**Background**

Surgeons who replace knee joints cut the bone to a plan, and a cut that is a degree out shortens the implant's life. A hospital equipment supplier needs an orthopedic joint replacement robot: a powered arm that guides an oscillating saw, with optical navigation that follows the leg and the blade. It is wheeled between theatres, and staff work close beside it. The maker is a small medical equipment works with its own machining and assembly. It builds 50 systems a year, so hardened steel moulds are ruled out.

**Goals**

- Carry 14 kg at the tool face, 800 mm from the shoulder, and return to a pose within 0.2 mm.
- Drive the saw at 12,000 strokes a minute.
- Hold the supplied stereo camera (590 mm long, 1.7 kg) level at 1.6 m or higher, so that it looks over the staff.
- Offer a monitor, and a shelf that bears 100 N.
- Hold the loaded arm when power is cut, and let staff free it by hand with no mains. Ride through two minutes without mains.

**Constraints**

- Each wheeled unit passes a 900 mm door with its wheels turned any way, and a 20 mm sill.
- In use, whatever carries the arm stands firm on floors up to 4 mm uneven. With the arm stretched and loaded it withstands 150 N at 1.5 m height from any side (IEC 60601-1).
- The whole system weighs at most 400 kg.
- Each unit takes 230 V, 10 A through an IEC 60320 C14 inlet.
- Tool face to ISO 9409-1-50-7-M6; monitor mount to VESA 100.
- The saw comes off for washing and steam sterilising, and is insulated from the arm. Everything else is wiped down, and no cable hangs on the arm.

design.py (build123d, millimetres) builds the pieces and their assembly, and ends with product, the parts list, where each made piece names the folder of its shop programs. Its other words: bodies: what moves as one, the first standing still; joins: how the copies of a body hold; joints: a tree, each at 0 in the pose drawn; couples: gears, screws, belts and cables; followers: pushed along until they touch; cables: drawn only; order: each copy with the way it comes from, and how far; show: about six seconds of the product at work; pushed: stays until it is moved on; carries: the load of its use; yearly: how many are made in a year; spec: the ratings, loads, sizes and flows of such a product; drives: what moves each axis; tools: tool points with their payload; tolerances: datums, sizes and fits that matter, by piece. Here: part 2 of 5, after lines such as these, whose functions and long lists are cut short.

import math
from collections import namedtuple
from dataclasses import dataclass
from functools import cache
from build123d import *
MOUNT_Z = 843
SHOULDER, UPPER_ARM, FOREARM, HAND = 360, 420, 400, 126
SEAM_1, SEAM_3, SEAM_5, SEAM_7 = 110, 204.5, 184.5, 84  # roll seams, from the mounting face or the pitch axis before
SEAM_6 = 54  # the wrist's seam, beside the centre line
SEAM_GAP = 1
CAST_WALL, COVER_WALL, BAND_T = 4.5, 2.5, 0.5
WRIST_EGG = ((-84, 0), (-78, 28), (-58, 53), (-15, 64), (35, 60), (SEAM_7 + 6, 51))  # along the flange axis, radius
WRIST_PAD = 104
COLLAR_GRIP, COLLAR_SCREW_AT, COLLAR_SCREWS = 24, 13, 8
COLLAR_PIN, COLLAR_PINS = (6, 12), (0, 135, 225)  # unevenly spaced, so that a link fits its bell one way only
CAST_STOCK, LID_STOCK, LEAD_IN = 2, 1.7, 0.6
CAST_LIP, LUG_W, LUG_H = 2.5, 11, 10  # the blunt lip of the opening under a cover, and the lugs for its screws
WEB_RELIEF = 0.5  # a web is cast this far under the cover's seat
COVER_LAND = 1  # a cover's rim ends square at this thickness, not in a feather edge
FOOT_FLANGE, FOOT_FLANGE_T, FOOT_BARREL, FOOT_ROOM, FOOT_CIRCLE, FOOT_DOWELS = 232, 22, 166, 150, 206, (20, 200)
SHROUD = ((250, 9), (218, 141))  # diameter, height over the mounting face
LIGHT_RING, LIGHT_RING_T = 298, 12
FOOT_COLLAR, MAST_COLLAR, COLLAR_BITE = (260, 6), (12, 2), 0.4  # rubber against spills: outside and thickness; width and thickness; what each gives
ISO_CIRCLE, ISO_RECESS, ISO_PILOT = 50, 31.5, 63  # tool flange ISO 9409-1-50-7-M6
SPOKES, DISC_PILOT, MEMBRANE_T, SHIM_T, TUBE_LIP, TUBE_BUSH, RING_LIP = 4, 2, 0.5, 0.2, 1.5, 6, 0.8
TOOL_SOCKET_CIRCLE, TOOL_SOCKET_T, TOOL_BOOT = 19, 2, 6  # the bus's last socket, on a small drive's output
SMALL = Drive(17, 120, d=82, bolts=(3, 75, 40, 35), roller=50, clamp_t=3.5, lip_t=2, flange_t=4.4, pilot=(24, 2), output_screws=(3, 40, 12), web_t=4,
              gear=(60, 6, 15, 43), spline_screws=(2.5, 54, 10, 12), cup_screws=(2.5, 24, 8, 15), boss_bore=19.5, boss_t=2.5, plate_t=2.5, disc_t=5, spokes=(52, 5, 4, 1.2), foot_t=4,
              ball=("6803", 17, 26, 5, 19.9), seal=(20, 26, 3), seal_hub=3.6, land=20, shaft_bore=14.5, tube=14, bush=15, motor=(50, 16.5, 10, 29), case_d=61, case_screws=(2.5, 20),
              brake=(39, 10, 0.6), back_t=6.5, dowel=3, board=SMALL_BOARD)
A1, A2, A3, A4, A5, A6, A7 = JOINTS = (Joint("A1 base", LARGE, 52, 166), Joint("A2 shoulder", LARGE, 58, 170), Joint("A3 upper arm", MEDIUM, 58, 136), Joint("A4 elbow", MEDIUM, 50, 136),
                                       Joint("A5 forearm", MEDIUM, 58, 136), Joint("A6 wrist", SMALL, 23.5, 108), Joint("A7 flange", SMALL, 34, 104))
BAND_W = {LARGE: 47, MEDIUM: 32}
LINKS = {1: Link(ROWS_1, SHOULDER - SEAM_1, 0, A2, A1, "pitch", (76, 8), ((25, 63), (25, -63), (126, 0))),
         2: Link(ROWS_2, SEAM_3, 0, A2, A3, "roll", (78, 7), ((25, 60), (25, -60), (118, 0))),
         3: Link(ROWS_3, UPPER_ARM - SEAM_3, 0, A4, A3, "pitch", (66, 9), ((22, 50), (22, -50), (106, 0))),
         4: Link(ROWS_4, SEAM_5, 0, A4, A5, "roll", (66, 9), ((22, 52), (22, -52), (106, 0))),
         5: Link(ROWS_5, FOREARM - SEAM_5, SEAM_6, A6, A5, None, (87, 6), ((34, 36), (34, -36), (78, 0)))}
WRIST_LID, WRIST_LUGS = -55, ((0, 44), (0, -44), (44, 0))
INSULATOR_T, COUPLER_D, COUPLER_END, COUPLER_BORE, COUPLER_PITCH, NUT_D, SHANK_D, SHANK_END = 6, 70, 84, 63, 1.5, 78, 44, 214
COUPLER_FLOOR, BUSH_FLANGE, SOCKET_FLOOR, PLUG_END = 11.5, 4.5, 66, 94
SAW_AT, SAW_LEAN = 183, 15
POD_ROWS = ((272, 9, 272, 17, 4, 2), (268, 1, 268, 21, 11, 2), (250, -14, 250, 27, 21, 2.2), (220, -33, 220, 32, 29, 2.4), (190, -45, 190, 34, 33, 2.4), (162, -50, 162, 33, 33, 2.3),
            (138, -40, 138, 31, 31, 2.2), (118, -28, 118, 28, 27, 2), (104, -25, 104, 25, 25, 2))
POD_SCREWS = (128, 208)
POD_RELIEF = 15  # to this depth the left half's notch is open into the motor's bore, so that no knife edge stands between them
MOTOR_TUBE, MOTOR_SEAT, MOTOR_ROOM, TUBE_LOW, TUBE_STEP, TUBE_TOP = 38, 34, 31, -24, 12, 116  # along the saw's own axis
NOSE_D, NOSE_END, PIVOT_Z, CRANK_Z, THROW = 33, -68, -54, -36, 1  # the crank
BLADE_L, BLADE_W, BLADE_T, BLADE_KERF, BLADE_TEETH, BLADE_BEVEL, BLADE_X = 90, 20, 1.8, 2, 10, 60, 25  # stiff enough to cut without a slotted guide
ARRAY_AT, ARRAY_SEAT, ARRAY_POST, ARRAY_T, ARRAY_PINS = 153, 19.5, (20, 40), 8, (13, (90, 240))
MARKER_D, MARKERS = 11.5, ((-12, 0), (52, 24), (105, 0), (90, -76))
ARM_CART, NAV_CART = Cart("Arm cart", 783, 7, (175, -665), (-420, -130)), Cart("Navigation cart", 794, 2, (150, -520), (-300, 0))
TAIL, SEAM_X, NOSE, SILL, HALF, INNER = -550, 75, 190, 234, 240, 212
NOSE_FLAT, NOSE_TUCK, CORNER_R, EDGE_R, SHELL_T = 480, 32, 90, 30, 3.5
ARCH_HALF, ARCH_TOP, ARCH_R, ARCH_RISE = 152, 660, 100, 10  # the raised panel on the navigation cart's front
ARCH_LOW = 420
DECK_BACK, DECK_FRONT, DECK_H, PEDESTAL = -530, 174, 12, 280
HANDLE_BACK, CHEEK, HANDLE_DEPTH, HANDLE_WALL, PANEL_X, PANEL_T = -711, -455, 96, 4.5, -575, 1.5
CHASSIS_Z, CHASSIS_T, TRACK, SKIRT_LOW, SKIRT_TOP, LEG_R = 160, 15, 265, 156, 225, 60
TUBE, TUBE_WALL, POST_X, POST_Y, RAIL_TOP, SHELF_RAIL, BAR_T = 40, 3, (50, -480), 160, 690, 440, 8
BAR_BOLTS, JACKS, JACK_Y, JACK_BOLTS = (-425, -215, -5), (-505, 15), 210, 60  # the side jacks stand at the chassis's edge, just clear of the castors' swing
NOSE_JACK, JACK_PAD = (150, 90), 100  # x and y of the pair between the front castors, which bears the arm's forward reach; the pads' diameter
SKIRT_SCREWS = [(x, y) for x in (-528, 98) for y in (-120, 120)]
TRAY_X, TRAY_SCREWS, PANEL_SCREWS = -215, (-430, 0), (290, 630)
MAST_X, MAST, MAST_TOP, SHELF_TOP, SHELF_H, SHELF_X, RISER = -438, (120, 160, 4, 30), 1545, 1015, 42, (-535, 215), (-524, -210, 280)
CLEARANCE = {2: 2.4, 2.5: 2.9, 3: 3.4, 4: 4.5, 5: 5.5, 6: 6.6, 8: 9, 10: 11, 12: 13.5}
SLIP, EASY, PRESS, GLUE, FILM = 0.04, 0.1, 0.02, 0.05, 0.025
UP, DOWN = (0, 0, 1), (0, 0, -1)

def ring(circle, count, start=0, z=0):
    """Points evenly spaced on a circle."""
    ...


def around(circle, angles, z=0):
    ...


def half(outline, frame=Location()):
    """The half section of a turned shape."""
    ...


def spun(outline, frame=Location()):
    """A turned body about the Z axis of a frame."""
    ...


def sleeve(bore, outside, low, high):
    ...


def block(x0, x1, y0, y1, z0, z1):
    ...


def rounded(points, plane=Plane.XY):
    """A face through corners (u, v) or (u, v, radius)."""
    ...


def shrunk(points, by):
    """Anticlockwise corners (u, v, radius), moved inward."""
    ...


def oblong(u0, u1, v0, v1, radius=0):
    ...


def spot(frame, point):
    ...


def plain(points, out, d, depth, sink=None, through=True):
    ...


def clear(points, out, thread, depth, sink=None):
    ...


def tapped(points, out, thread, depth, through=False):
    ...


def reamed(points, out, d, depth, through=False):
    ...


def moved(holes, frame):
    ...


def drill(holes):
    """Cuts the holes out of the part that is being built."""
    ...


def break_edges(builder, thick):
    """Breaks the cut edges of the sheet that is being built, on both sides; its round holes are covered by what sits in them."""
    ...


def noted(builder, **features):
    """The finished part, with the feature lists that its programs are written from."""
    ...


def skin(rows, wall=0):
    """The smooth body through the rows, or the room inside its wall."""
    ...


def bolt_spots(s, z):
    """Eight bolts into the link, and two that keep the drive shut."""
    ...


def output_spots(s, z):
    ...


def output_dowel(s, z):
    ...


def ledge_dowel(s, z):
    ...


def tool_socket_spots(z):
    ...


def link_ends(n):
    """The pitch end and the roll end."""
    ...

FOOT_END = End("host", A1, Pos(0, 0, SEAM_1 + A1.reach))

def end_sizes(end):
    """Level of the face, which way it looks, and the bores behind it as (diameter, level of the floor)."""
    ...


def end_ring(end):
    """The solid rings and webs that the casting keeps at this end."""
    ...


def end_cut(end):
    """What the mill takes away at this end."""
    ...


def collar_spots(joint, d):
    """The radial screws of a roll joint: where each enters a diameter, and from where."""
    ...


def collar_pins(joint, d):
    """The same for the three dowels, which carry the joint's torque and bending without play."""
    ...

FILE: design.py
def end_holes(end):
    s, (_, _, bores) = end.joint.drive, end_sizes(end)
    if end.kind == "host":
        holes = tapped(bolt_spots(s, s.z_ledge)[:8], UP, s.bolts[0], s.z_ledge - bores[1][1], True) + reamed(ledge_dowel(s, s.z_ledge), UP, s.dowel - PRESS, 4)
        if s is SMALL:  # room for the tips of the two screws that close the drive
            holes += plain(bolt_spots(s, s.z_ledge)[8:], UP, CLEARANCE[s.bolts[0]], 1, through=False)
    elif end.kind == "web":
        holes = clear(output_spots(s, s.web_t), UP, s.output_screws[0], s.web_t) + reamed(output_dowel(s, s.web_t), UP, s.dowel + 0.03, s.web_t, True)
    else:
        holes = [h for at, out in collar_spots(end.joint, end.joint.rim - 2) for h in clear([at], out, 5, 7, (11.6, None))]
        holes += [h for at, out in collar_pins(end.joint, end.joint.rim - 2) for h in reamed([at], out, COLLAR_PIN[0] - PRESS, 7, True)]
    return moved(holes, end.frame)


def lid_plane(n):
    """The seat of a link's cover."""
    if n == 6:
        return Plane((WRIST_LID, 0, 0), DOWN, (-1, 0, 0))
    return Plane(Pos(0, 0, LINKS[n].lid[0]) * Rot(0, -LINKS[n].lid[1], 0))


def lug_spots(n):
    return WRIST_LUGS if n == 6 else LINKS[n].lugs


def lugs(n, low, high):
    """Bosses that run from each cover screw out to the wall."""
    out, wide = [], LUG_W
    for x, y in lug_spots(n):
        tongue = rounded([(-wide / 2, -wide / 2, wide / 2 - 0.5), (45, -wide / 2 - 2), (45, wide / 2 + 2), (-wide / 2, wide / 2, wide / 2 - 0.5)], Plane.XY.offset(low))
        out.append(Solid.extrude(tongue, (0, 0, high - low)).moved(lid_plane(n).location * Pos(x, y) * Rot(0, 0, math.copysign(90, y) if y else 0)))
    return out


def lid_holes(n):
    return moved(tapped(lug_spots(n), UP, 3, 6), lid_plane(n).location)


@cache
def wrist_skin(wall=0):
    points = [(WRIST_EGG[0][0] + wall, 0), (WRIST_EGG[1][0] + 0.9 * wall, WRIST_EGG[1][1] - 0.45 * wall), (WRIST_EGG[2][0] + 0.55 * wall, WRIST_EGG[2][1] - 0.85 * wall),
              *[(x, r - wall) for x, r in WRIST_EGG[3:]]]
    back = Edge.make_spline([Vector(x, 0, -r) for x, r in points], [DOWN, (1, 0, 0.2)])
    section = Face(Wire([back, *Wire.make_polygon([back @ 1, (points[-1][0], 0, 0), back @ 0], close=False).edges()]))
    return Solid.revolve(section, 360, Axis.X)


def link_skin(n, wall=0):
    return wrist_skin(wall) if n == 6 else skin(LINKS[n].rows, wall)


def over_lid(n, level=0):
    """All that lies beyond a level over the cover's seat."""
    return block(-200, 300, -150, 150, level, 100).moved(lid_plane(n).location)


def lid_prism(n, wall, level, low):
    """The outline that the skin, or the room inside a wall, has at a level over the cover's seat, drawn out square to that seat."""
    seat = lid_plane(n)
    outline = (link_skin(n, wall) - over_lid(n, level)).faces().filter_by(seat).sort_by(Axis(seat.location))[-1]
    return Solid.extrude(outline.moved(Pos(seat.z_dir * (low - level))), seat.z_dir * 60)


@cache
def link_outside(n):
    if n != 6:
        return skin(LINKS[n].rows)
    return wrist_skin().fuse(spun([(0, 0), (WRIST_PAD + 3, 0), (WRIST_PAD, SEAM_6 + 5), (0, SEAM_6 + 5)]))


@cache
def link_room(n):
    """The hollow that the sand core leaves."""
    room = link_skin(n, CAST_WALL).fuse(lid_prism(n, CAST_WALL + 0.15, -CAST_LIP - 0.2, -CAST_LIP - 0.2))
    if n == 6:
        room -= block(-150, 100, -100, 100, SEAM_6 - 0.5 - CAST_WALL, 100)
    for keep in [r - over_lid(n, -WEB_RELIEF) if end.kind == "web" else r for end in link_ends(n) for r in end_ring(end)] + lugs(n, -LUG_H, LID_STOCK):
        room -= keep
    return room


def make_link(n):
    ends = link_ends(n)
    holes = [h for end in ends for h in end_holes(end)] + lid_holes(n)
    with BuildPart() as part:
        add(link_outside(n))
        add(link_room(n), mode=Mode.SUBTRACT, clean=False)
        add(over_lid(n), mode=Mode.SUBTRACT, clean=False)
        if n == 6:
            add(block(-100, 100, -100, 100, SEAM_6 - SEAM_GAP / 2, 100), mode=Mode.SUBTRACT, clean=False)
        for end in ends:
            add(end_cut(end), mode=Mode.SUBTRACT, clean=False)
        drill(holes)
    return noted(part, holes=holes)


def make_link_cover(n):
    seat, room = lid_plane(n).location, link_skin(n, COVER_WALL)
    for boss in lugs(n, -1, 40):
        room -= boss
    with BuildPart() as part:
        add(link_skin(n))
        add(lid_prism(n, 0, COVER_LAND, 0), mode=Mode.INTERSECT, clean=False)
        add(room, mode=Mode.SUBTRACT, clean=False)
        drill(moved(clear([(x, y, 40) for x, y in lug_spots(n)], UP, 3, 40, (6.4, 37)), seat))
    return part.part


def foot_outline():
    top, root = SEAM_1 - SEAM_GAP / 2, FOOT_BARREL + 10
    return [(0, 0), (FOOT_FLANGE, 0), (FOOT_FLANGE, FOOT_FLANGE_T), (root, FOOT_FLANGE_T), (root, FOOT_FLANGE_T + 5), (FOOT_BARREL, FOOT_FLANGE_T + 11), (FOOT_BARREL, top), (0, top)]


def foot_room():
    ledge = spot(FOOT_END.frame, (0, 0, end_sizes(FOOT_END)[2][1][1])).Z
    return spun([(0, -25), (FOOT_ROOM, -25), (FOOT_ROOM, ledge, 5), (0, ledge)])


SHROUD_SCREWS = (60, 120, 240, 300)


def make_foot():
    holes = (end_holes(FOOT_END) + clear(ring(FOOT_CIRCLE, 4, 45), DOWN, 10, FOOT_FLANGE_T) + reamed(around(FOOT_CIRCLE, FOOT_DOWELS[:1]), DOWN, 6.03, 10)
             + plain(around(FOOT_CIRCLE, FOOT_DOWELS[1:]), DOWN, 6.4, 10, through=False)
             + [h for at, out in zip(around(FOOT_FLANGE, SHROUD_SCREWS, 16), around(2, SHROUD_SCREWS)) for h in tapped([at], out, 4, 9)])
    with BuildPart() as part:
        revolve(half(foot_outline()))
        add([foot_room(), end_cut(FOOT_END)], mode=Mode.SUBTRACT)
        drill(holes)
    return noted(part, holes=holes)


def make_foot_shroud():
    (wide, low), (narrow, high) = SHROUD
    section = [(wide / 2, low), (narrow / 2, high, 9), (FOOT_BARREL / 2 + 2, high), (FOOT_BARREL / 2 + 2, high - 3), (narrow / 2 - 2.6, high - 3, 6), (FOOT_FLANGE / 2 + 3.2, low + 22),
               (FOOT_FLANGE / 2 + 0.3, low + 15), (FOOT_FLANGE / 2 + 0.3, low)]
    with BuildPart() as part:
        revolve(rounded(section, Plane.XZ))
        split(bisect_by=Plane.XZ.offset(-0.15), keep=Keep.BOTTOM)  # two halves close round the foot
        drill([h for at, out in zip(around(wide, SHROUD_SCREWS[:2], 16), around(2, SHROUD_SCREWS)) for h in clear([at], out, 4, 10, (8.4, 4))])
    return part.part


PEDESTAL_TOP = SHROUD[0][1] - LIGHT_RING_T - 0.1
RING_REBATE = (FOOT_COLLAR[0] + 2, FOOT_COLLAR[1])  # for the foot's collar


def make_light_ring():
    high = SHROUD[0][1]
    low = high - LIGHT_RING_T
    with BuildPart() as part:
        revolve(rounded([(FOOT_FLANGE / 2 + 1, low), (LIGHT_RING / 2, low), (LIGHT_RING / 2, high, 8), (FOOT_FLANGE / 2 + 1, high)], Plane.XZ))
        revolve(half(sleeve(FOOT_FLANGE, RING_REBATE[0], low, low + RING_REBATE[1])), mode=Mode.SUBTRACT)
    return part.part


def make_foot_collar():
    """It grips the foot and the arm plate over their joint and is bonded to the pedestal, so that what runs down the arm stays outside the cart"""
    r = FOOT_COLLAR[0] / 2
    return make_plate(oblong(-r, r, -r, r, r), FOOT_COLLAR[1], [], [(0, 0, FOOT_FLANGE - 2 * COLLAR_BITE)])


def make_bell(joint):
    s, low = joint.drive, -joint.reach + SEAM_GAP / 2
    outline = [(s.pilot[0], s.web_t, 1), (s.d + 9, s.web_t, 4), (s.d + 9, low + COLLAR_GRIP), (s.d + 16 - EASY, low + COLLAR_GRIP, 0.6), (s.d + 16 - EASY, low), (s.d + 3, low, 0.5), (s.d + 3, 0),
               (s.pilot[0], 0, 0.5)]
    holes = (clear(output_spots(s, s.web_t), UP, s.output_screws[0], s.web_t) + reamed(output_dowel(s, s.web_t), UP, s.dowel + 0.03, s.web_t, True)
             + [h for at, out in collar_spots(joint, s.d + 16) for h in tapped([at], out, 5, 6.6, True)]
             + [h for at, out in collar_pins(joint, s.d + 16) for h in reamed([at], out, COLLAR_PIN[0] - PRESS, 6.6, True)])
    with BuildPart() as part:
        revolve(half(outline))
        drill(holes)
    return noted(part, outline=outline, holes=holes)


BAND_ANGLE = 359.5
BAND_BREAK = 0.2  # on its two outer edges


def band_sizes(joint):
    return (joint.rim - 2) / 2 + 0.03, BAND_W[joint.drive] - 0.4


def make_band(joint):
    radius, wide = band_sizes(joint)
    bore, outside = 2 * radius, 2 * (radius + BAND_T)
    with BuildPart() as part:
        revolve(half([(bore, 0), (outside, 0, BAND_BREAK), (outside, wide, BAND_BREAK), (bore, wide)]), revolution_arc=BAND_ANGLE)
    return part.part


FLANGE_T = HAND - SEAM_7 - A7.reach


def make_tool_flange():
    s, low = SMALL, -A7.reach + SEAM_GAP / 2
    outline = [(ISO_RECESS, FLANGE_T, 0.4), (ISO_PILOT, FLANGE_T, 0.4), (ISO_PILOT, 3), (s.d + 2, 3), (s.d + 10, -2), (A7.rim, low + 7), (A7.rim, low, 0.5), (s.d + 3, low, 0.5), (s.d + 3, 0),
               (s.pilot[0], 0, 0.4), (s.pilot[0], FLANGE_T - 5), (ISO_RECESS, FLANGE_T - 5)]
    iso = ring(ISO_CIRCLE, 8, 0, FLANGE_T)
    holes = (tapped(iso[1:], UP, 6, FLANGE_T, True) + reamed(iso[:1], UP, 6, FLANGE_T, True) + clear(output_spots(s, FLANGE_T), UP, 3, FLANGE_T, (6, FLANGE_T - s.web_t))
             + reamed(output_dowel(s, FLANGE_T), UP, s.dowel + 0.03, FLANGE_T, True))
    with BuildPart() as part:
        revolve(half(outline))
        drill(holes)
    return noted(part, outline=outline, holes=holes)


# ---------------------------------------------------------------- the saw
SAW_FRAME = Pos(0, 0, SAW_AT) * Rot(0, SAW_LEAN - 90, 0)  # Z up the motor, X along the blade's pivot
POD_FRAME = Rot(0, -90, 0)
ARRAY_FRAME = Plane((0, ARRAY_SEAT, ARRAY_AT), UP, (0, 1, 0)).location
KEY_AT, KEY_FLOOR, KEY_LEAD = COUPLER_END - 19, 26.5, 11  # the key is 4.5 deep in its slot before the plug meets its socket
CREEPAGE, BUSH_STEM, BUSH_CUP = 4, (6.2, 8), (11.2, 12.8)  # IEC 60601-1, one means of patient protection at 230 V
BUSH_WASHER = (6.4, 11, 1.6)  # ISO 7092; the four screws are set to 3 N m, 2.5 kN each, with thread lock
DRIVER_NOSE, DRIVER_CIRCLE, PLUG_CIRCLE, PLUG_FLAT, PEG, LEAD_BORE = 13, 22, 28, 5.5, 3, 14  # a peg each clocks the socket and the plug to the key
BUS_PLUG, BUS_PLUG_FLAT, BUS_PLUG_END = 9, 3.5, -3  # on the saw driver's nose
ARRAY_PIN = (4, 12)  # coiled pins, which leave no play
O_RING, O_GROOVE = (28, 1.5), (28.6, 2)  # bore and cord; root and width of its groove


def make_insulator():
    """With four bushes and a ceramic pin, it keeps the saw off the arm's earth"""
    outline = [(ISO_RECESS, INSULATOR_T, 0.4), (COUPLER_D, INSULATOR_T, 0.4), (COUPLER_D, 0, 0.4), (ISO_RECESS - 0.1, 0), (ISO_RECESS - 0.1, -4, 0.5), (25, -4), (25, -1.5), (16, -1.5), (16, 3), (ISO_RECESS, 3)]
    holes = clear(ring(ISO_CIRCLE, 4, 45, INSULATOR_T), UP, 6, INSULATOR_T, (BUSH_STEM[1] + 0.2, CREEPAGE + 0.2)) + plain(ring(ISO_CIRCLE, 1, 0, INSULATOR_T), UP, 6.2, INSULATOR_T)
    with BuildPart() as part:
        revolve(half(outline))
        drill(holes)
    return noted(part, outline=outline, holes=holes)


def make_insulating_bush():
    """Its stem dips into the insulator and its cup rises over the screw's head, each by the creepage distance"""
    (bore, stem), (room, cup), high, low = BUSH_STEM, BUSH_CUP, BUSH_FLANGE + BUSH_WASHER[2] + 6 + CREEPAGE, INSULATOR_T - COUPLER_FLOOR - CREEPAGE
    outline = [(room, high), (cup, high, 0.2), (cup, 0), (stem, 0), (stem, low, 0.3), (bore, low), (bore, BUSH_FLANGE), (room, BUSH_FLANGE)]
    with BuildPart() as part:
        revolve(half(outline))
    return noted(part, outline=outline)


COUPLER_THREAD = (COUPLER_END, COUPLER_END - 10)
DRIVER_HOLES = tapped(ring(DRIVER_CIRCLE, 2, 0, COUPLER_FLOOR), DOWN, 3, 7)


def make_coupler():
    floor, relief = COUPLER_FLOOR, (COUPLER_D - 2.4, COUPLER_THREAD[1] - 3, COUPLER_THREAD[1])
    outline = [(COUPLER_BORE, COUPLER_END, 0.6), (COUPLER_D, COUPLER_END, 1), (COUPLER_D, INSULATOR_T, 0.4), (ISO_RECESS - 0.1, INSULATOR_T), (ISO_RECESS - 0.1, 3.5, 0.4), (DRIVER_NOSE, 3.5),
               (DRIVER_NOSE, floor), (COUPLER_BORE, floor)]
    holes = (plain(ring(ISO_CIRCLE, 4, 45, INSULATOR_T), DOWN, BUSH_STEM[1] + 0.2, floor - INSULATOR_T) + reamed(ring(ISO_CIRCLE, 1, 0, INSULATOR_T), DOWN, 6.03, floor - INSULATOR_T, True)
             + clear(ring(DRIVER_CIRCLE, 2, 0, 3.5), DOWN, 3, floor - 3.5, (6, 3.2)) + plain(around(DRIVER_CIRCLE, [90], 3.5), DOWN, PEG + EASY, floor - 3.5)
             + reamed([(0, COUPLER_D / 2, KEY_AT)], (0, 1, 0), 4 - PRESS, 3.6, True))
    with BuildPart() as part:
        revolve(half(outline))
        revolve(half(sleeve(relief[0], COUPLER_D + 1, *relief[1:])), mode=Mode.SUBTRACT)
        drill(holes)
    return noted(part, outline=outline, holes=holes, groove=relief)


def bus_plug(play=0):
    """The D-shaped plug on the saw driver's nose, or the room for it."""
    d, low = BUS_PLUG + 2 * play, BUS_PLUG_END - 5 * play
    return spun([(0, low), (d, low, 0.6), (d, 3.5), (0, 3.5)]) - block(-d, d, BUS_PLUG_FLAT + play, d, low, 3.5)


def make_tool_socket():
    """The end of the bus, screwed to A7's output. Its moulded boot grips both leads inside the centre tube"""
    seat = SMALL.pilot[1] - FLANGE_T
    with BuildPart() as part:
        revolve(half([(0, seat - TOOL_BOOT), (11, seat - TOOL_BOOT, 0.3), (SMALL.tube - 2 - EASY, seat - 2), (SMALL.tube - 2 - EASY, seat), (SMALL.pilot[0] - 0.5, seat),
                      (SMALL.pilot[0] - 0.5, seat + TOOL_SOCKET_T), (13, seat + TOOL_SOCKET_T), (13, 2.5, 0.5), (0, 2.5)]))
        add(bus_plug(0.15), mode=Mode.SUBTRACT)
        drill(clear(tool_socket_spots(seat + TOOL_SOCKET_T), UP, 2, TOOL_SOCKET_T))
    return part.part


def make_saw_driver():
    """Its nose plugs into the tool socket as the coupler slides home on the ceramic pin, and the saw's plug into its D-shaped socket"""
    nose, mouth = DRIVER_NOSE - EASY, SOCKET_FLOOR + 9
    with BuildPart() as part:
        revolve(half([(0, 3.5), (nose, 3.5, 0.6), (nose, COUPLER_FLOOR), (36, COUPLER_FLOOR), (36, SOCKET_FLOOR - 12, 2), (18, SOCKET_FLOOR - 12), (18, mouth), (14.2, mouth, 0.8),
                      (14.2, SOCKET_FLOOR), (0, SOCKET_FLOOR)]))
        add([bus_plug(), block(-4.6, 4.6, PLUG_FLAT + EASY, 7.5, SOCKET_FLOOR, mouth - 1), spun(sleeve(0, PEG, COUPLER_FLOOR - 4, COUPLER_FLOOR), Pos(0, DRIVER_CIRCLE / 2))])
        drill(DRIVER_HOLES)
    return part.part


def make_saw_plug():
    seat = COUPLER_END - 4
    with BuildPart() as part:
        revolve(half([(0, SOCKET_FLOOR + 0.5), (14.14, SOCKET_FLOOR + 0.5, 0.6), (14.14, seat - 2), (34, seat - 2), (34, seat), (20 - EASY, seat), (20 - EASY, PLUG_END, 0.6), (0, PLUG_END)]))
        add(block(-8, 8, PLUG_FLAT, 8, SOCKET_FLOOR, seat - 2), mode=Mode.SUBTRACT)
        add(spun(sleeve(0, PEG, seat, seat + 3), Pos(0, PLUG_CIRCLE / 2)))
    return part.part


NUT_THREAD = (COUPLER_END - 12, COUPLER_END + 1)


def make_coupler_nut():
    ledge, relief = COUPLER_END + 4, (COUPLER_D + 0.6, COUPLER_END + 1, COUPLER_END + 4)
    outline = [(SHANK_D + 8, ledge + 8), (NUT_D, ledge + 8, 5), (NUT_D, NUT_THREAD[0], 1), (COUPLER_D, NUT_THREAD[0]), (COUPLER_D, ledge), (SHANK_D + 8, ledge)]
    holes = plain(ring(60, 4, 45, ledge + 8), UP, 4.2, 4, through=False)  # for a face spanner
    with BuildPart() as part:
        revolve(half(outline))
        revolve(half(sleeve(COUPLER_D - 1, *relief)), mode=Mode.SUBTRACT)
        drill(holes)
    return noted(part, outline=outline, holes=holes, groove=relief)


def array_pins(z):
    return around(*ARRAY_PINS, z)


def tube_pins(d):
    """Where the two dowels that lock the motor tube in the shank enter a diameter, and from where"""
    return list(zip(ring(d, 2, 90), ring(2, 2, 90)))


ARRAY_FLAT = (ARRAY_AT - ARRAY_POST[0] / 2 - 0.5, ARRAY_AT + ARRAY_POST[0] / 2 + 0.5)


def make_saw_shank():
    low, ledge, floor = KEY_AT - KEY_LEAD, COUPLER_END + 4, COUPLER_END - 4
    outline = [(0, SHANK_END), (SHANK_D, SHANK_END, 1), (SHANK_D, ledge), (67.5, ledge, 0.5), (67.5, COUPLER_END), (COUPLER_BORE - SLIP, COUPLER_END), (COUPLER_BORE - SLIP, low, 0.6), (50, low), (50, floor),
               (20, floor), (20, PLUG_END + 2), (LEAD_BORE, PLUG_END + 2), (LEAD_BORE, SAW_AT - 8), (0, SAW_AT - 4)]
    holes = ([h for side in (1, -1) for h in tapped([(0, side * SHANK_D / 2, z) for z in POD_SCREWS], (0, side, 0), 3, 6)] + plain([(0, PLUG_CIRCLE / 2, floor)], DOWN, PEG + EASY, 3.5, through=False)
             + moved([h for at, out in tube_pins(SHANK_D) for h in reamed([at], out, 4 - PRESS, 5.2, True)], SAW_FRAME)
             + moved(tapped([(0, 0, 0)], UP, 5, 8.5) + plain(array_pins(0), UP, ARRAY_PIN[0], ARRAY_PIN[1] / 2, through=False), ARRAY_FRAME))
    with BuildPart() as part:
        revolve(half(outline))
        add(spun([(0, 40), (MOTOR_TUBE + 0.2, 40), (MOTOR_TUBE + 0.2, TUBE_STEP), (MOTOR_SEAT, TUBE_STEP), (MOTOR_SEAT, -40), (0, -40)], SAW_FRAME), mode=Mode.SUBTRACT)
        extrude(rounded(oblong(-2.05, 2.05, low - 5, KEY_AT + 3, 2.05), Plane.XZ.offset(-KEY_FLOOR)), 6, dir=(0, 1, 0), mode=Mode.SUBTRACT)  # slot for the coupler's key
        add(block(-SHANK_D, SHANK_D, ARRAY_SEAT, SHANK_D, *ARRAY_FLAT), mode=Mode.SUBTRACT)
        drill(holes)
    return noted(part, outline=outline, holes=holes)


def make_array_post():
    d, long = ARRAY_POST
    outline = [(CLEARANCE[5], long), (d, long, 0.3), (d, 0, 0.3), (CLEARANCE[5], 0)]
    holes = [h for z, out in ((long, UP), (0, DOWN)) for h in plain(array_pins(z), out, ARRAY_PIN[0], ARRAY_PIN[1] / 2 + 0.5, through=False)]
    with BuildPart() as part:
        revolve(half(outline))
        drill(holes)
    return noted(part, outline=outline, holes=holes)


def make_array_plate():
    (x0, _), (x1, y1), (x2, _), (x3, y3) = MARKERS
    outline = [(x0 - 8, -11, 8), (x3 - 28, -11, 8), (x3 - 8, y3 - 10, 8), (x3 + 11, y3 - 5, 8), (x3 - 8, -9, 6), (x2 + 8, -9, 8), (x2 + 8, 11, 8), (x1 + 14, 11, 6), (x1 + 8, y1 + 8, 7),
               (x1 - 8, y1 + 8, 7), (x1 - 14, 11, 6), (x0 - 8, 11, 8)]
    holes = clear([(0, 0, ARRAY_T)], UP, 5, ARRAY_T) + plain(array_pins(ARRAY_T), UP, ARRAY_PIN[0], ARRAY_T) + tapped([(*p, ARRAY_T) for p in MARKERS], UP, 3, ARRAY_T, True)
    holes += plain([(POD_SCREWS[1] - ARRAY_AT, 0, ARRAY_T)], UP, 7, ARRAY_T)  # the pod's screw and its driver pass through
    return make_plate(outline, ARRAY_T, holes)


def make_marker_sphere():
    with BuildPart() as part:
        revolve(half([(0, -6), (3, -6, 0.3), (3, 0), (7, 0), (7, 2), (4, 2), (4, 6), (0, 6)]))
        with Locations((0, 0, 9)):
            Sphere(MARKER_D / 2)
    return part.part


def make_o_ring():
    with BuildPart() as part:
        Torus((O_GROOVE[0] + MOTOR_ROOM) / 4, O_RING[1] / 2)  # as its groove stretches it
    return part.part


def cap_screws(d):
    """Where the cap's two screws enter a diameter, and from where"""
    return list(zip(ring(d, 2, 0, TUBE_TOP - 6), ring(2, 2)))


def head_screws(d):
    """The same for the head's two screws, which the pod keeps captive"""
    return list(zip(ring(d, 2, 90, HEAD_KEY_Z), ring(2, 2, 90)))


HEAD_KEY, HEAD_KEY_Z = 3, TUBE_LOW + 4  # a dowel in the head and a slot in the tube set the blade's plane
HEAD_KEY_SLOT = oblong(-(HEAD_KEY + SLIP) / 2, (HEAD_KEY + SLIP) / 2, TUBE_LOW - 5, HEAD_KEY_Z + 2, 1.4)


def make_motor_tube():
    outline = [(MOTOR_ROOM, TUBE_TOP, 0.8), (MOTOR_TUBE, TUBE_TOP, 0.4), (MOTOR_TUBE, TUBE_STEP), (MOTOR_SEAT - GLUE, TUBE_STEP), (MOTOR_SEAT - GLUE, TUBE_LOW, 0.3), (MOTOR_ROOM, TUBE_LOW, 0.5)]
    holes = (plain([(-MOTOR_SEAT / 2, 0, -3)], (-1, 0, 0), 10, 3) + [h for at, out in cap_screws(MOTOR_TUBE) for h in clear([at], out, 3, 4, (7.1, None))]
             + [h for at, out in head_screws(MOTOR_SEAT) for h in plain([at], out, 2.7, 2)] + [h for at, out in tube_pins(MOTOR_SEAT) for h in reamed([at], out, 4 - PRESS, 2, True)])
    with BuildPart() as part:
        revolve(half(outline))
        extrude(rounded(HEAD_KEY_SLOT, Plane.YZ), MOTOR_SEAT, dir=(1, 0, 0), mode=Mode.SUBTRACT)
        drill(holes)
    return noted(part, outline=outline, holes=holes)


CAP_SPAN = (TUBE_TOP + 7, TUBE_TOP - 14)


def make_motor_cap():
    (high, low), spigot = CAP_SPAN, MOTOR_ROOM - EASY
    outline = [(12, high), (MOTOR_TUBE, high, 2), (MOTOR_TUBE, TUBE_TOP, 0.4), (spigot, TUBE_TOP), (spigot, low, 0.5), (12, low)]  # M12 x 1 for the trigger
    groove = (O_GROOVE[0], low + 2, low + 2 + O_GROOVE[1])
    holes = [h for at, out in cap_screws(MOTOR_ROOM) for h in tapped([at], out, 3, 5.6)]
    with BuildPart() as part:
        revolve(half(outline))
        revolve(half(sleeve(groove[0], MOTOR_TUBE, *groove[1:])), mode=Mode.SUBTRACT)
        drill(holes)
    return noted(part, outline=outline, holes=holes, groove=groove)


# Inside the saw's head: the motor's thread, the eccentric's two bearings and the room for the fork
HEAD_TOP, HEAD_THREAD, HEAD_SEAT, HEAD_ROOM, HEAD_BEARINGS, TANG_Z = -8, (22, 9), 19, 18, (-32, -25), -16.5
HEAD_FIT = 0.005  # both rings of these bearings are tight, k5 and K6, and lightly enough to leave the balls their clearance
FORK_ROOM, FORK_ROOM_TOP = (HEAD_ROOM - 0.2, 12), PIVOT_Z + 8  # the bore narrows to a slot, whose walls carry the bushes
PIVOT_BUSH, PIVOT_FLANGE, BUSH_FLOOR = (6, 8, 7), (12, 1), 11.5  # the bushes' flanges lie outside, between the pivot's shoulder and its collar
THRUST_AT, PIVOT_COLLAR_T, END_CAP_T = BUSH_FLOOR + PIVOT_FLANGE[1] + 0.01, 2.2, 3.5  # a shim sets the end play to 0.02
HEAD_GROOVE, PIVOT_SEAL, SEAL_FLOOR = HEAD_TOP - 4.5, (10, 14, 2), 12.6  # a lip seal and an end cap shut the pivot's bore
CRANK_ROLLER, CRANK_CROWN, CRANK_STUD = (9, 5), 12, (4, 6)  # crowned, since the fork tilts 3.2 degrees against it


def pivot_seats():
    """Diameter and floor of the counterbores for a seal and for a bush's flange."""
    return (PIVOT_SEAL[1], SEAL_FLOOR), (PIVOT_FLANGE[0] + 0.3, BUSH_FLOOR)

def make_saw_head():
    (nose, deep), seat = HEAD_THREAD, HEAD_SEAT - HEAD_FIT
    outline = [(nose - 1, HEAD_TOP), (MOTOR_ROOM - GLUE, HEAD_TOP, 0.6), (MOTOR_ROOM - GLUE, TUBE_LOW), (MOTOR_SEAT - 0.4, TUBE_LOW), (MOTOR_SEAT - 0.4, TUBE_LOW - 4), (NOSE_D, TUBE_LOW - 7), (NOSE_D, NOSE_END, 5),
               (0, NOSE_END), (0, FORK_ROOM_TOP), (HEAD_ROOM, FORK_ROOM_TOP), (HEAD_ROOM, HEAD_BEARINGS[0]), (seat, HEAD_BEARINGS[0]), (seat, HEAD_TOP - deep - 1.8, 0.3), (nose - 1, HEAD_TOP - deep - 1.8)]
    holes, groove = reamed([(NOSE_D / 2, 0, PIVOT_Z)], (1, 0, 0), PIVOT_BUSH[1], NOSE_D, True), (O_GROOVE[0], HEAD_GROOVE, HEAD_GROOVE + O_GROOVE[1])
    holes += reamed([(MOTOR_ROOM / 2, 0, HEAD_KEY_Z)], (1, 0, 0), HEAD_KEY - PRESS, 3.6) + [h for at, out in head_screws(MOTOR_ROOM) for h in tapped([at], out, 2.5, 3.3)]
    with BuildPart() as part:
        revolve(half(outline))
        revolve(half(sleeve(0, nose, HEAD_TOP - deep, HEAD_TOP)), mode=Mode.SUBTRACT)  # M22 x 1 for the motor's nose
        revolve(half(sleeve(groove[0], MOTOR_TUBE, *groove[1:])), mode=Mode.SUBTRACT)
        with BuildSketch(Plane.XY.offset(FORK_ROOM_TOP)):
            SlotOverall(*FORK_ROOM, rotation=90)
        extrude(amount=NOSE_END + 4 - FORK_ROOM_TOP, mode=Mode.SUBTRACT)
        for d, floor in pivot_seats():
            add([spun(sleeve(0, d, floor, NOSE_D), Pos(0, 0, PIVOT_Z) * Rot(0, turn, 0)) for turn in (90, -90)], mode=Mode.SUBTRACT)
        drill(holes)
    return noted(part, outline=outline, holes=holes, groove=groove)


def make_pivot_bush():
    (bore, outside, long), (flange, thick) = PIVOT_BUSH, PIVOT_FLANGE
    face = BUSH_FLOOR + thick
    with BuildPart() as part:
        revolve(half([(bore + SLIP, face, 0.6), (flange, face), (flange, BUSH_FLOOR), (outside + SLIP, BUSH_FLOOR), (outside + SLIP, face - long, 0.3), (bore + SLIP, face - long, 0.2)]))
    return part.part


def make_pivot_end_cap():
    d, top = PIVOT_SEAL[1], SEAL_FLOOR + END_CAP_T
    with BuildPart() as part:
        revolve(half([(0, top), (d + 0.4, top, 0.8), (d + 0.4, SEAL_FLOOR, 0.4), (d - 3, SEAL_FLOOR), (d - 3, top - 1), (0, top - 1)]))
    return part.part


def make_saw_motor():
    nose, pilot, end = HEAD_THREAD[0], HEAD_SEAT - SLIP, HEAD_BEARINGS[1] + 5.2  # the pilot shuts the upper bearing in
    with BuildPart() as part:
        revolve(half([(0, HEAD_TOP + 90), (28, HEAD_TOP + 90), (28, HEAD_TOP), (nose, HEAD_TOP), (nose, HEAD_TOP - 7), (pilot, HEAD_TOP - 7), (pilot, end), (16, end), (16, HEAD_TOP - 7),
                      (4.06, HEAD_TOP - 7), (4.06, HEAD_TOP + 8), (15, HEAD_TOP + 8), (15, HEAD_TOP + 78), (0, HEAD_TOP + 78)]))
    return part.part


def make_saw_rotor():
    with BuildPart() as part:
        revolve(half([(0, HEAD_TOP + 77.9), (14, HEAD_TOP + 77.9), (14, HEAD_TOP + 8.1), (4, HEAD_TOP + 8.1), (4, TANG_Z - 3, 0.3), (0, TANG_Z - 3)]))
        add([block(-3, 3, y, y + 2, TANG_Z - 4, TANG_Z + 0.5) for y in (0.98, -2.98)], mode=Mode.SUBTRACT)
    return part.part


TANG_SLOT = (4.5, 2, 3.5)


def make_eccentric():
    """It runs in bearings of its own; the motor's tang only turns it."""
    low, journal, collar = CRANK_Z + 3.5, 10 + HEAD_FIT, (HEAD_BEARINGS[0] + 5, HEAD_BEARINGS[1])
    outline = [(0, TANG_Z), (journal, TANG_Z, 0.4), (journal, collar[1]), (12, collar[1]), (12, collar[0]), (journal, collar[0]), (journal, low, 0.4), (0, low)]
    holes = reamed([(THROW, 0, low)], DOWN, CRANK_STUD[0] - PRESS, CRANK_STUD[1] + 0.5)
    with BuildPart() as part:
        revolve(half(outline))
        with BuildSketch(Plane.XY.offset(TANG_Z)):
            SlotCenterToCenter(*TANG_SLOT[:2])
        extrude(amount=-TANG_SLOT[2], mode=Mode.SUBTRACT)
        drill(holes)
    return noted(part, outline=outline, holes=holes)


def make_crank_bearing():
    (d, wide), (stud, long) = CRANK_ROLLER, CRANK_STUD
    edge, face = d / 2 - CRANK_CROWN + math.sqrt(CRANK_CROWN ** 2 - wide ** 2 / 4), wide / 2
    with BuildPart() as part:
        with BuildSketch(Plane.XZ):
            with BuildLine():
                ThreePointArc((edge, -face), (d / 2, 0), (edge, face))
                Polyline((edge, face), (3, face), (3, face + 1), (stud / 2, face + 1), (stud / 2, face + long + 0.7), (stud / 2 - 0.3, face + long + 1), (0, face + long + 1), (0, -face), (edge, -face))
            make_face()
        revolve()
    return part.part


FORK_T, FORK_SLOT, FORK_PIN = 7, CRANK_ROLLER[0] + EASY, (2, 12)


def fork_outline():
    """X from the pivot toward the crank."""
    tip, gap = CRANK_Z - PIVOT_Z + 2.5, FORK_SLOT / 2
    return [(-6.5, -7, 6), (tip, -6.4, 0.5), (tip, -gap, 0.5), (tip - 7, -gap, 1.8), (tip - 7, gap, 1.8), (tip, gap, 0.5), (tip, 6.4, 0.5), (-6.5, 7, 6)]


def make_fork():
    back, floor = fork_outline()[0][0], fork_outline()[3][0]  # the cross pin is driven in through the slot's floor
    holes = reamed([(0, 0, FORK_T / 2)], UP, 6 - 0.015, FORK_T, True) + plain([(back, 0, 0)], (-1, 0, 0), FORK_PIN[0], 14) + plain([(floor, 0, 0)], (1, 0, 0), FORK_PIN[0] + 0.5, 7)
    with BuildPart() as part:
        extrude(rounded(fork_outline()), FORK_T / 2, both=True)
        drill(holes)
    return noted(part, holes=holes)


BLADE_HUB, BLADE_PIN, BLADE_CIRCLE = 17, (3, 8), 11  # two pins drive the blade; the screw only clamps it


def make_blade_pivot():
    d, neck, end = PIVOT_BUSH[0], NOSE_D / 2 + 0.5, SHIM_T - THRUST_AT
    outline = [(0, BLADE_X), (BLADE_HUB, BLADE_X, 0.4), (BLADE_HUB, neck, 0.4), (PIVOT_SEAL[0], neck, 0.6), (PIVOT_SEAL[0], THRUST_AT, 0.3), (d, THRUST_AT, 0.4), (d, end, 0.3), (0, end)]
    holes = (tapped([(0, 0, BLADE_X)], UP, 5, 7.5) + reamed(ring(BLADE_CIRCLE, 2, 0, BLADE_X), UP, BLADE_PIN[0] - PRESS, 5) + plain([(d / 2, 0, 0)], (1, 0, 0), FORK_PIN[0], d)
             + tapped([(0, 0, end)], DOWN, 3, 6.6))
    with BuildPart() as part:
        revolve(half(outline))
        drill(holes)
    return noted(part, outline=outline, holes=holes)


def make_pivot_collar(stock=0):
    """With stock, as it is before grinding."""
    outline = [(CLEARANCE[3], PIVOT_COLLAR_T), (PIVOT_SEAL[0], PIVOT_COLLAR_T, 0.2), (PIVOT_SEAL[0], -stock, 0.2 + stock), (CLEARANCE[3], -stock)]
    holes = clear([(0, 0, PIVOT_COLLAR_T)], UP, 3, PIVOT_COLLAR_T, (7.1, None))
    with BuildPart() as part:
        revolve(half(outline))
        drill(holes)
    return noted(part, outline=outline, holes=holes)


def make_blade_washer():
    r = BLADE_HUB / 2
    return make_plate(oblong(-r, r, -r, r, r), 2, clear([(0, 0, 2)], UP, 5, 2) + plain(ring(BLADE_CIRCLE, 2, 0, 2), UP, BLADE_PIN[0] + 0.2, 2))


BLADE_TAIL, BLADE_TIP, BLADE_BAND = -10, BLADE_L - 10, 4  # behind the band of teeth the blade is ground thinner than its kerf
BLADE_RELIEF = (BLADE_KERF - BLADE_T) / 2


def blade_blank(stock=0):
    """With stock in the pins' holes, as it is before grinding."""
    tip, pitch, r = BLADE_TIP, BLADE_W / BLADE_TEETH, BLADE_HUB / 2 - 1
    teeth = [(tip - 1.8 * (k % 2), -BLADE_W / 2 + k * pitch / 2) for k in range(2 * BLADE_TEETH + 1)]
    with BuildSketch(mode=Mode.PRIVATE) as blank:
        add(rounded([(BLADE_TAIL, -r, 6), (tip - 22, -r), *teeth, (tip - 22, r), (BLADE_TAIL, r, 6)]))
        add([rounded(oblong(tip - 36, tip - 6, y - 2, y + 2, 2)) for y in (-3.2, 3.2)], mode=Mode.SUBTRACT)  # for the chips; they also lighten the tip
        Circle(CLEARANCE[5] / 2, mode=Mode.SUBTRACT)
        with PolarLocations(BLADE_CIRCLE / 2, 2):
            Circle((BLADE_PIN[0] + 0.03) / 2 - stock, mode=Mode.SUBTRACT)
    return blank.face()


def blade_teeth():
    """Each tooth's span across the blade, and the face on which its point lies: 0 below, 1 above."""
    pitch = BLADE_W / BLADE_TEETH
    return [((k - 0.5) * pitch - BLADE_W / 2, (k + 0.5) * pitch - BLADE_W / 2, k % 2) for k in range(BLADE_TEETH + 1)]


def make_saw_blade():
    tip, back = BLADE_TIP, BLADE_KERF / math.tan(math.radians(BLADE_BEVEL))
    with BuildPart() as part:
        extrude(blade_blank(), BLADE_KERF, dir=UP)
        add([block(BLADE_TAIL, tip - BLADE_BAND, -BLADE_W, BLADE_W, z, z + BLADE_RELIEF) for z in (0, BLADE_KERF - BLADE_RELIEF)], mode=Mode.SUBTRACT)
        for y0, y1, face in blade_teeth():
            point, heel = face * BLADE_KERF, (1 - face) * BLADE_KERF
            extrude(rounded([(tip, point), (tip - back, heel), (tip + 1, heel), (tip + 1, point)], Plane.XZ.offset(-y0)), y1 - y0, dir=(0, 1, 0), mode=Mode.SUBTRACT)
    return part.part


def make_saw_shell(side):
    """Half of the white pod round the shank: solid, so that it keeps no fluid, and unscrewed for washing.

    The left half lifts clear of the shank under the marker array, and slides off its post through a notch; a tongue of the right half fills that notch"""
    tube, seat, notch, share = MOTOR_TUBE + 1, MOTOR_SEAT + 1, ARRAY_POST[0] / 2 + 0.5, block(-80, 80, 0.15, 80, 0, 300)
    tongue = block(SHANK_D / 2 + 0.3, 80, -80, 0.15, ARRAY_AT - notch + 0.3, ARRAY_AT + notch - 0.3)
    with BuildPart() as part:
        add(skin(POD_ROWS).moved(POD_FRAME))
        add(share if side > 0 else share + tongue, mode=Mode.INTERSECT)
        add(spun(sleeve(0, SHANK_D, COUPLER_END, SHANK_END + 1), Rot(0, 0, -90)), mode=Mode.SUBTRACT)
        add(spun([(0, 60), (tube, 60), (tube, 0), (seat, 0), (seat, -80), (0, -80)], SAW_FRAME * Rot(0, 0, -90)), mode=Mode.SUBTRACT)
        add(Solid.make_cylinder(3, MOTOR_SEAT / 2 + 3, Plane((0, 0, HEAD_KEY_Z), z_dir=(0, 1, 0))).moved(SAW_FRAME), mode=Mode.SUBTRACT)
        drill(clear([(0, 40, z) for z in POD_SCREWS], (0, 1, 0), 3, 20, (6.4, 40 - SHANK_D / 2 - 3)))
        if side > 0:
            extrude(rounded(oblong(-notch, 80, ARRAY_AT - notch, ARRAY_AT + notch, notch), Plane.XZ), 80, dir=(0, 1, 0), mode=Mode.SUBTRACT)
            add(block(0, 80, 0, POD_RELIEF, ARRAY_AT, ARRAY_AT + 2 * notch), mode=Mode.SUBTRACT)
        else:
            add(block(-seat / 2, seat / 2, -80, 0.15, -80, 0).moved(SAW_FRAME), mode=Mode.SUBTRACT)
            mirror(about=Plane.XZ, mode=Mode.REPLACE)
    return part.part


def make_push_button(d, bezel, deep):
    with BuildPart() as part:
        revolve(half([(0, 3), (d - 2, 3, 0.5), (d - 2, 2), (bezel, 2, 1), (bezel, 0), (d, 0), (d, -deep), (0, -deep)]))
    return part.part


# ---------------------------------------------------------------- the carts' skins
def top_at(c, x):
    return c.top - x * math.tan(math.radians(c.slope))


def deck_frame(c):
    return Pos(0, 0, c.top) * Rot(0, c.slope, 0)


def handle_low(c):
    return round(top_at(c, PANEL_X) + DECK_H - HANDLE_DEPTH)


def side_form(c, side, wall=0):
    """The body of a side shell; with the wall, the tool that it is formed over."""
    far = SEAM_X + 60
    outline = shrunk([(TAIL, SILL, CORNER_R), (far, SILL, 45), (far, top_at(c, far), 45), (TAIL, top_at(c, TAIL), CORNER_R)], wall)
    body = Solid.extrude(rounded(outline, Plane.XZ.offset(-side * (INNER - 10))), (0, side * (HALF - wall - INNER + 10), 0))
    return body.fillet(EDGE_R - wall, body.edges().group_by(Axis.Y)[-(side > 0)])


def make_side_shell(c, side):
    with BuildPart() as part:
        add(side_form(c, side))
        add(side_form(c, side, SHELL_T), mode=Mode.SUBTRACT)
        add(block(TAIL - 1, SEAM_X - 0.75, *sorted((side * INNER, side * (HALF + 1))), 0, 1000), mode=Mode.INTERSECT)
    return part.part


def front_form(c, wall=0):
    back = SEAM_X - 10
    profile = [(back, SILL - 0.5), (NOSE - NOSE_TUCK, SILL + 4.5, 45), (NOSE, NOSE_FLAT, 400), (NOSE, top_at(c, NOSE), 42), (back, top_at(c, back))]
    plan = [(back - 9, -HALF - 1), (135, -HALF + 3, 130), (NOSE + 9, -HALF + 36), (NOSE + 9, HALF - 36), (135, HALF - 3, 130), (back - 9, HALF + 1)]
    body = (Solid.extrude(rounded(shrunk(profile, wall), Plane.XZ.offset(300)), (0, 600, 0)) & Solid.extrude(rounded(shrunk(plan, wall)), (0, 0, 1000))).solid()
    body = body.fillet(EDGE_R - wall, [e for e in body.edges() if abs(e.center().Y) > 100 and abs((e @ 0).X - (e @ 1).X) > 0.01 or abs(e.center().Y) > 100 and e.center().X > NOSE - wall - 0.01])
    if c is ARM_CART:
        return body
    arch = [(-ARCH_HALF, ARCH_LOW, 40), (ARCH_HALF, ARCH_LOW, 40), (ARCH_HALF, ARCH_TOP, ARCH_R), (-ARCH_HALF, ARCH_TOP, ARCH_R)]
    root = rounded(shrunk(arch, wall * math.sqrt(2) - 15), Plane.YZ.offset(NOSE - 15))
    panel = Solid.extrude_taper(root, (15 + ARCH_RISE - wall, 0, 0), 45)
    return body.fuse(panel.fillet(12 - wall, panel.edges().group_by(Axis.X)[-1]))


def make_front_shell(c):
    holes = moved(plain(DECK_BUTTONS[1:], UP, 25, SHELL_T), deck_frame(c)) if c is ARM_CART else []  # under the deck, for a button
    with BuildPart() as part:
        add(front_form(c))
        add(front_form(c, SHELL_T), mode=Mode.SUBTRACT)
        add(block(SEAM_X + 0.75, NOSE + ARCH_RISE + 1, -300, 300, 0, 1000), mode=Mode.INTERSECT)
        if holes:
            drill(holes)
    return noted(part, holes=holes)


def slab(outline, low, high, radius, wall=0, draft=0):
    """An upturned tray's body: an outline drawn up with draft, its top edge rounded."""
    base = rounded(shrunk(outline, wall), Plane.XY.offset(low))
    body = Solid.extrude_taper(base, (0, 0, high - low - wall), draft) if draft else Solid.extrude(base, (0, 0, high - low - wall))
    return body.fillet(radius - wall, body.edges().group_by(Axis.Z)[-1])


def deck_form(c, wall=0):
    body = slab(oblong(DECK_BACK - 90, DECK_FRONT, 0.5 - INNER, INNER - 0.5, 80), -8, DECK_H, DECK_H + 2, wall)
    if c is NAV_CART:
        return body
    high = MOUNT_Z + PEDESTAL_TOP
    section = rounded([(0, high - 80), (PEDESTAL / 2 + 15 - wall, high - 80), (PEDESTAL / 2 - 0.83 * wall, high - wall, 8 - wall), (0, high - wall)], Plane.XZ)
    cone = Solid.revolve(section, 360, Axis.Z).moved(deck_frame(c).inverse())
    body = body.fuse(cone & block(-200, 200, -200, 200, 4, 100)).solid()
    return body.fillet(4 + wall, [e for e in body.edges() if e.geom_type not in (GeomType.LINE, GeomType.CIRCLE) and abs(e.center().Z - DECK_H + wall) < 0.01])


DECK_BUTTONS, BUTTON_D, STATUS_X = ((66, -172), (124, -162)), 19, -490
DECK_STOP = (50, 178)  # a second stop button, beside the arm and in the surgeon's reach


def mast_outline(more=0):
    return shrunk(oblong(-MAST[0] / 2, MAST[0] / 2, -MAST[1] / 2, MAST[1] / 2, MAST[3]), -more)


def deck_openings(c):
    """Outlines that are routed out, and the holes."""
    if c is NAV_CART:
        return [[(x + MAST_X, y, r) for x, y, r in mast_outline(4)]], []
    x, r = spot(deck_frame(c).inverse(), (0, 0, MOUNT_Z - 5)).X, FOOT_FLANGE / 2 + 4
    return [oblong(x - r, x + r, -r, r, r)], [(x, y, BUTTON_D + 0.4) for x, y in DECK_BUTTONS] + [(STATUS_X, 0, 16), (*DECK_STOP, 22.4)]


def make_deck(c):
    outlines, holes = deck_openings(c)
    with BuildPart() as part:
        add(deck_form(c))
        add(deck_form(c, SHELL_T), mode=Mode.SUBTRACT)
        add(block(DECK_BACK, 300, -300, 300, 0, 200), mode=Mode.INTERSECT)
        with BuildSketch():
            add([rounded(o) for o in outlines])
            for x, y, d in holes:
                with Locations((x, y)):
                    Circle(d / 2)
        extrude(amount=200, mode=Mode.SUBTRACT)
    return part.part


HANDLE_PARTING, HANDLE_FACE_T = -3, 12


def handle_screws(c):
    return [Vector(POST_X[1] - TUBE / 2, y, handle_low(c) + up) for y in (-POST_Y, POST_Y) for up in (16, 52)]


def hand_hole(wall=0, low=-110, high=DECK_H + 1):
    """The opening behind the grip, which narrows downward."""
    at = lambda z: oblong(-681 - z / 15, -549 + z / 2, -176 - z / 6, 176 + z / 6, 50 + z / 6)
    return Solid.make_loft([rounded(shrunk(at(z), -wall), Plane.XY.offset(z)).outer_wire() for z in (low, high)])


def handle_form(wall=0, front=CHEEK + 30):
    """The push handle's body, or the room inside its wall, in the deck's coordinates."""
    def plan(z, tuck):
        wide = INNER - 0.5 + (z - HANDLE_PARTING) / 40
        return shrunk([(HANDLE_BACK - 5 + tuck, -wide, 80), (front + z / 40, -wide, 20), (front + z / 40, wide, 20), (HANDLE_BACK - 5 + tuck, wide, 80)], wall)

    with BuildPart(mode=Mode.PRIVATE) as body:
        loft([rounded(plan(z, tuck + lean * wall), Plane.XY.offset(z)) for z, tuck, lean in ((HANDLE_PARTING, 0, 0), (-22, 12, 0.5), (-52, 60, 1.2), (-104, 180, 1.7))])
        add(slab(plan(HANDLE_PARTING, 0), HANDLE_PARTING, DECK_H, DECK_H + 2, 0, 1.5) if not wall else slab(plan(HANDLE_PARTING, 0), HANDLE_PARTING, DECK_H - wall, DECK_H + 2 - wall))
    return body.part


def handle_room(c):
    """What the main core leaves: the hollow, the room for the posts, and the deck's seat"""
    upright, face, cheek = deck_frame(c).inverse(), POST_X[1] - TUBE / 2, INNER - 7.5
    inside = (handle_form(HANDLE_WALL) - hand_hole(HANDLE_WALL)) & block(-900, face - HANDLE_FACE_T, -300, 300, handle_low(c) + HANDLE_WALL, 1000).moved(upright)
    return [inside - block(DECK_BACK - 1 - HANDLE_WALL, 0, -300, 300, -1 - HANDLE_WALL, 50), block(DECK_BACK - 1, 0, -300, 300, -1, 50),
            *[b.moved(upright) for b in (block(CHEEK, 0, -300, 300, 0, 1000), block(face, 0, -cheek, cheek, 0, 1000), block(face - 20, 0, -130, 130, handle_low(c) + HANDLE_WALL, top_at(c, face) - 6))]]


def make_handle(c):
    upright = deck_frame(c).inverse()
    holes = moved(tapped(handle_screws(c), (1, 0, 0), 8, HANDLE_FACE_T, True), upright)
    with BuildPart() as part:
        add(handle_form())
        for cut in (hand_hole(), block(-900, 0, -300, 300, 0, handle_low(c)).moved(upright), *handle_room(c)):
            add(cut, mode=Mode.SUBTRACT)
        drill(holes)
    return noted(part, holes=holes)


def skirt_outline(c):
    (front, rear), out = c.castors, TRACK + LEG_R
    side = [(max(rear - LEG_R + 12, -610), -140, 70), (rear - LEG_R, -200, 50), (rear - LEG_R, -out, LEG_R - 2), (rear + 65, -out, 60), (rear + 160, -HALF - 10, 120),
            (front - 160, -HALF - 10, 120), (front - 65, -out, 60), (front + LEG_R, -out, LEG_R - 2), (front + LEG_R, -200, 50), (front + 15, -140, 70)]
    return side + [(x, -y, r) for x, y, r in side[::-1]]


def skirt_form(c, wall=0):
    return slab(skirt_outline(c), SKIRT_LOW - 8, SKIRT_TOP + SHELL_T, 24, wall, 4)


SKIRT_WINDOW = oblong(POST_X[1] - 32, POST_X[0] + 32, -POST_Y - 32, POST_Y + 32, 10)


def make_skirt(c):
    with BuildPart() as part:
        add(skirt_form(c))
        add(skirt_form(c, SHELL_T), mode=Mode.SUBTRACT)
        add(block(-900, 400, -400, 400, SKIRT_LOW, 300), mode=Mode.INTERSECT)
        extrude(rounded(SKIRT_WINDOW), 300, mode=Mode.SUBTRACT)
        drill(plain([(x, y, SKIRT_TOP + SHELL_T) for x, y in SKIRT_SCREWS], UP, 8, SHELL_T))
    return part.part


PANEL_R, FAN, FAN_HOLES = 20, 92, 41.25
STOP_AT, INLET_AT, NETWORK_AT, PEDAL_AT, EARTH_AT = (-140, 555), (-60, 490), (-60, 600), (60, 490), (0, 530)  # y, z
SWITCH_AT, SWITCH_DEEP = (-60, 555), 30
SELECTOR_AT, RELEASE_AT, JACK_SWITCH_AT = (60, 600), (60, 555), (0, 600)
RESCUE_AT, RESCUE, RESCUE_BOLTS = (120, 500), (110, 60, 32), 65  # the brake release's own battery, behind the panel


def fan_spots(c):
    return [(-65, 345), (65, 345)] if c is ARM_CART else [(0, 282)]


def panel_cuts(c):
    """Round holes (y, z, diameter) and windows of the rear panel"""
    holes = [(y, z, 7) for y in (-POST_Y, POST_Y) for z in PANEL_SCREWS] + [(*NETWORK_AT, 22.3), (*SWITCH_AT, 22.3), (*EARTH_AT, 6.6)] + [(INLET_AT[0] + y, INLET_AT[1], 3.4) for y in (-20, 20)]
    holes += [(y + k * FAN_HOLES, z + k * FAN_HOLES, 4.5) for y, z in fan_spots(c) for k in (-1, 1)]
    if c is ARM_CART:
        holes += [(*at, 22.3) for at in (STOP_AT, PEDAL_AT, SELECTOR_AT, RELEASE_AT, JACK_SWITCH_AT)] + [(RESCUE_AT[0], RESCUE_AT[1] + k * RESCUE_BOLTS, 6.6) for k in (-1, 1)]
    else:
        holes += [(HOLDER_Y, z, 6.6) for z in HOLDER_SCREWS]
    slots = [(y, z + k * 11, w) for y, z in fan_spots(c) for k, w in zip(range(-3, 4), (22, 34, 40, 42, 40, 34, 22))] + [(y, 655 + k * 11, 42) for y in (-55, 55) for k in range(5)]
    return holes, [oblong(y - w, y + w, z - 2.5, z + 2.5, 2.5) for y, z, w in slots] + [oblong(INLET_AT[0] - 14.2, INLET_AT[0] + 14.2, INLET_AT[1] - 24.2, INLET_AT[1] + 24.2, 2)]


def channel(x0, x1, wide, radius, t):
    """The section of a sheet bent into a U; its inside floor lies at x0, and it opens toward x1."""
    back = x0 - math.copysign(t, x1 - x0)
    return [(x1, -wide), (back, -wide, radius + t), (back, wide, radius + t), (x1, wide), (x1, wide - t), (x0, wide - t, radius), (x0, t - wide, radius), (x1, t - wide)]


def make_rear_panel(c):
    holes, cutouts = panel_cuts(c)
    with BuildPart() as part:
        extrude(rounded(channel(PANEL_X, POST_X[1] - 16, INNER - 1, PANEL_R, PANEL_T), Plane.XY.offset(SILL)), handle_low(c) - 2 - SILL, dir=UP)
        with BuildSketch(Plane.YZ.offset(PANEL_X)):
            add([rounded(o) for o in cutouts])
            for y, z, d in holes:
                with Locations((y, z)):
                    Circle(d / 2)
        extrude(amount=-PANEL_T, mode=Mode.SUBTRACT)
        break_edges(part, PANEL_T)
    return part.part


HOLDER_Y, HOLDER_SCREWS, HOLDER = 80, (380, 600), (70, 125, 340, 640)  # half width, depth, from, to


def make_cable_holder():
    wide, deep, low, high = HOLDER
    with BuildPart() as part:
        extrude(rounded(channel(-PANEL_T, -deep, wide, 2, PANEL_T), Plane.XY.offset(low)), high - low, dir=UP)
        fillet(part.edges().filter_by(Axis.Y).group_by(Axis.X)[0], 30)
        break_edges(part, PANEL_T)
        drill(clear([(0, 0, z) for z in HOLDER_SCREWS], (1, 0, 0), 6, PANEL_T))
    return part.part


# ---------------------------------------------------------------- the carts' frames
def make_plate(outline, thick, holes, cut=(), broken=0):
    """A laser-cut plate; cut lists its round openings (x, y, diameter), the holes are drilled, and broken is the chamfer on all its edges."""
    with BuildPart() as part:
        with BuildSketch():
            add(rounded(outline))
            for x, y, d in cut:
                with Locations((x, y)):
                    Circle(d / 2, mode=Mode.SUBTRACT)
        extrude(amount=thick)
        if holes:
            drill(holes)
        if broken:
            chamfer(part.faces().filter_by(Plane.XY).edges(), broken)
    return noted(part, outline=outline, thick=thick, holes=holes, cut=cut)


def jack_frames():
    """Four jacks at the sides and two at the nose, each with its motor inward and its release knob outward."""
    sides = [Pos(x, y, 0) * Rot(0, 0, 180 * (y > 0)) for x in JACKS for y in (-JACK_Y, JACK_Y)]
    return sides + [Pos(NOSE_JACK[0], k * NOSE_JACK[1], 0) * Rot(0, 0, 90) for k in (-1, 1)]


def jack_bolts(z):
    return [spot(at, (k * JACK_BOLTS, 0, z)) for at in jack_frames() for k in (-1, 1)]


# The boxes on the chassis and the tray: middle x, length, width, height.
UNITS = {"Battery": (-167, 200, 220, 240), "Navigation battery": (-215, 150, 220, 170), "Power supply": (-7, 90, 220, 125), "Arm controller": (TRAY_X, 380, 220, 180),
         "Computer": (TRAY_X, 330, 220, 110)}
Transformer = namedtuple("Transformer", "name x d high rating grams")
TRANSFORMERS = {ARM_CART: Transformer("Isolation transformer", -375, 200, 95, 2000, 14000), NAV_CART: Transformer("Navigation isolation transformer", -390, 160, 85, 1000, 8500)}
EAR_Y = 120
CONTROLLER_LID, ARM_PLUG_X, ARM_PLUG_H = SHELF_RAIL + 4 + UNITS["Arm controller"][3], -45, 26
ARM_SOCKET = [(ARM_PLUG_X - TRAY_X, 0, UNITS["Arm controller"][3] - deep) for deep in (0, 12)]  # M23 x 1, in the controller's lid


def unit_screws(name, z):
    x, length = UNITS[name][:2]
    reach = min(130, length / 2 - 30)
    return [Vector(x + dx, y, z) for dx in ((-reach, reach) if length >= 200 else (0,)) for y in (-EAR_Y, EAR_Y)]


def floor_units(c):
    return ["Battery", "Power supply"] if c is ARM_CART else ["Navigation battery"]
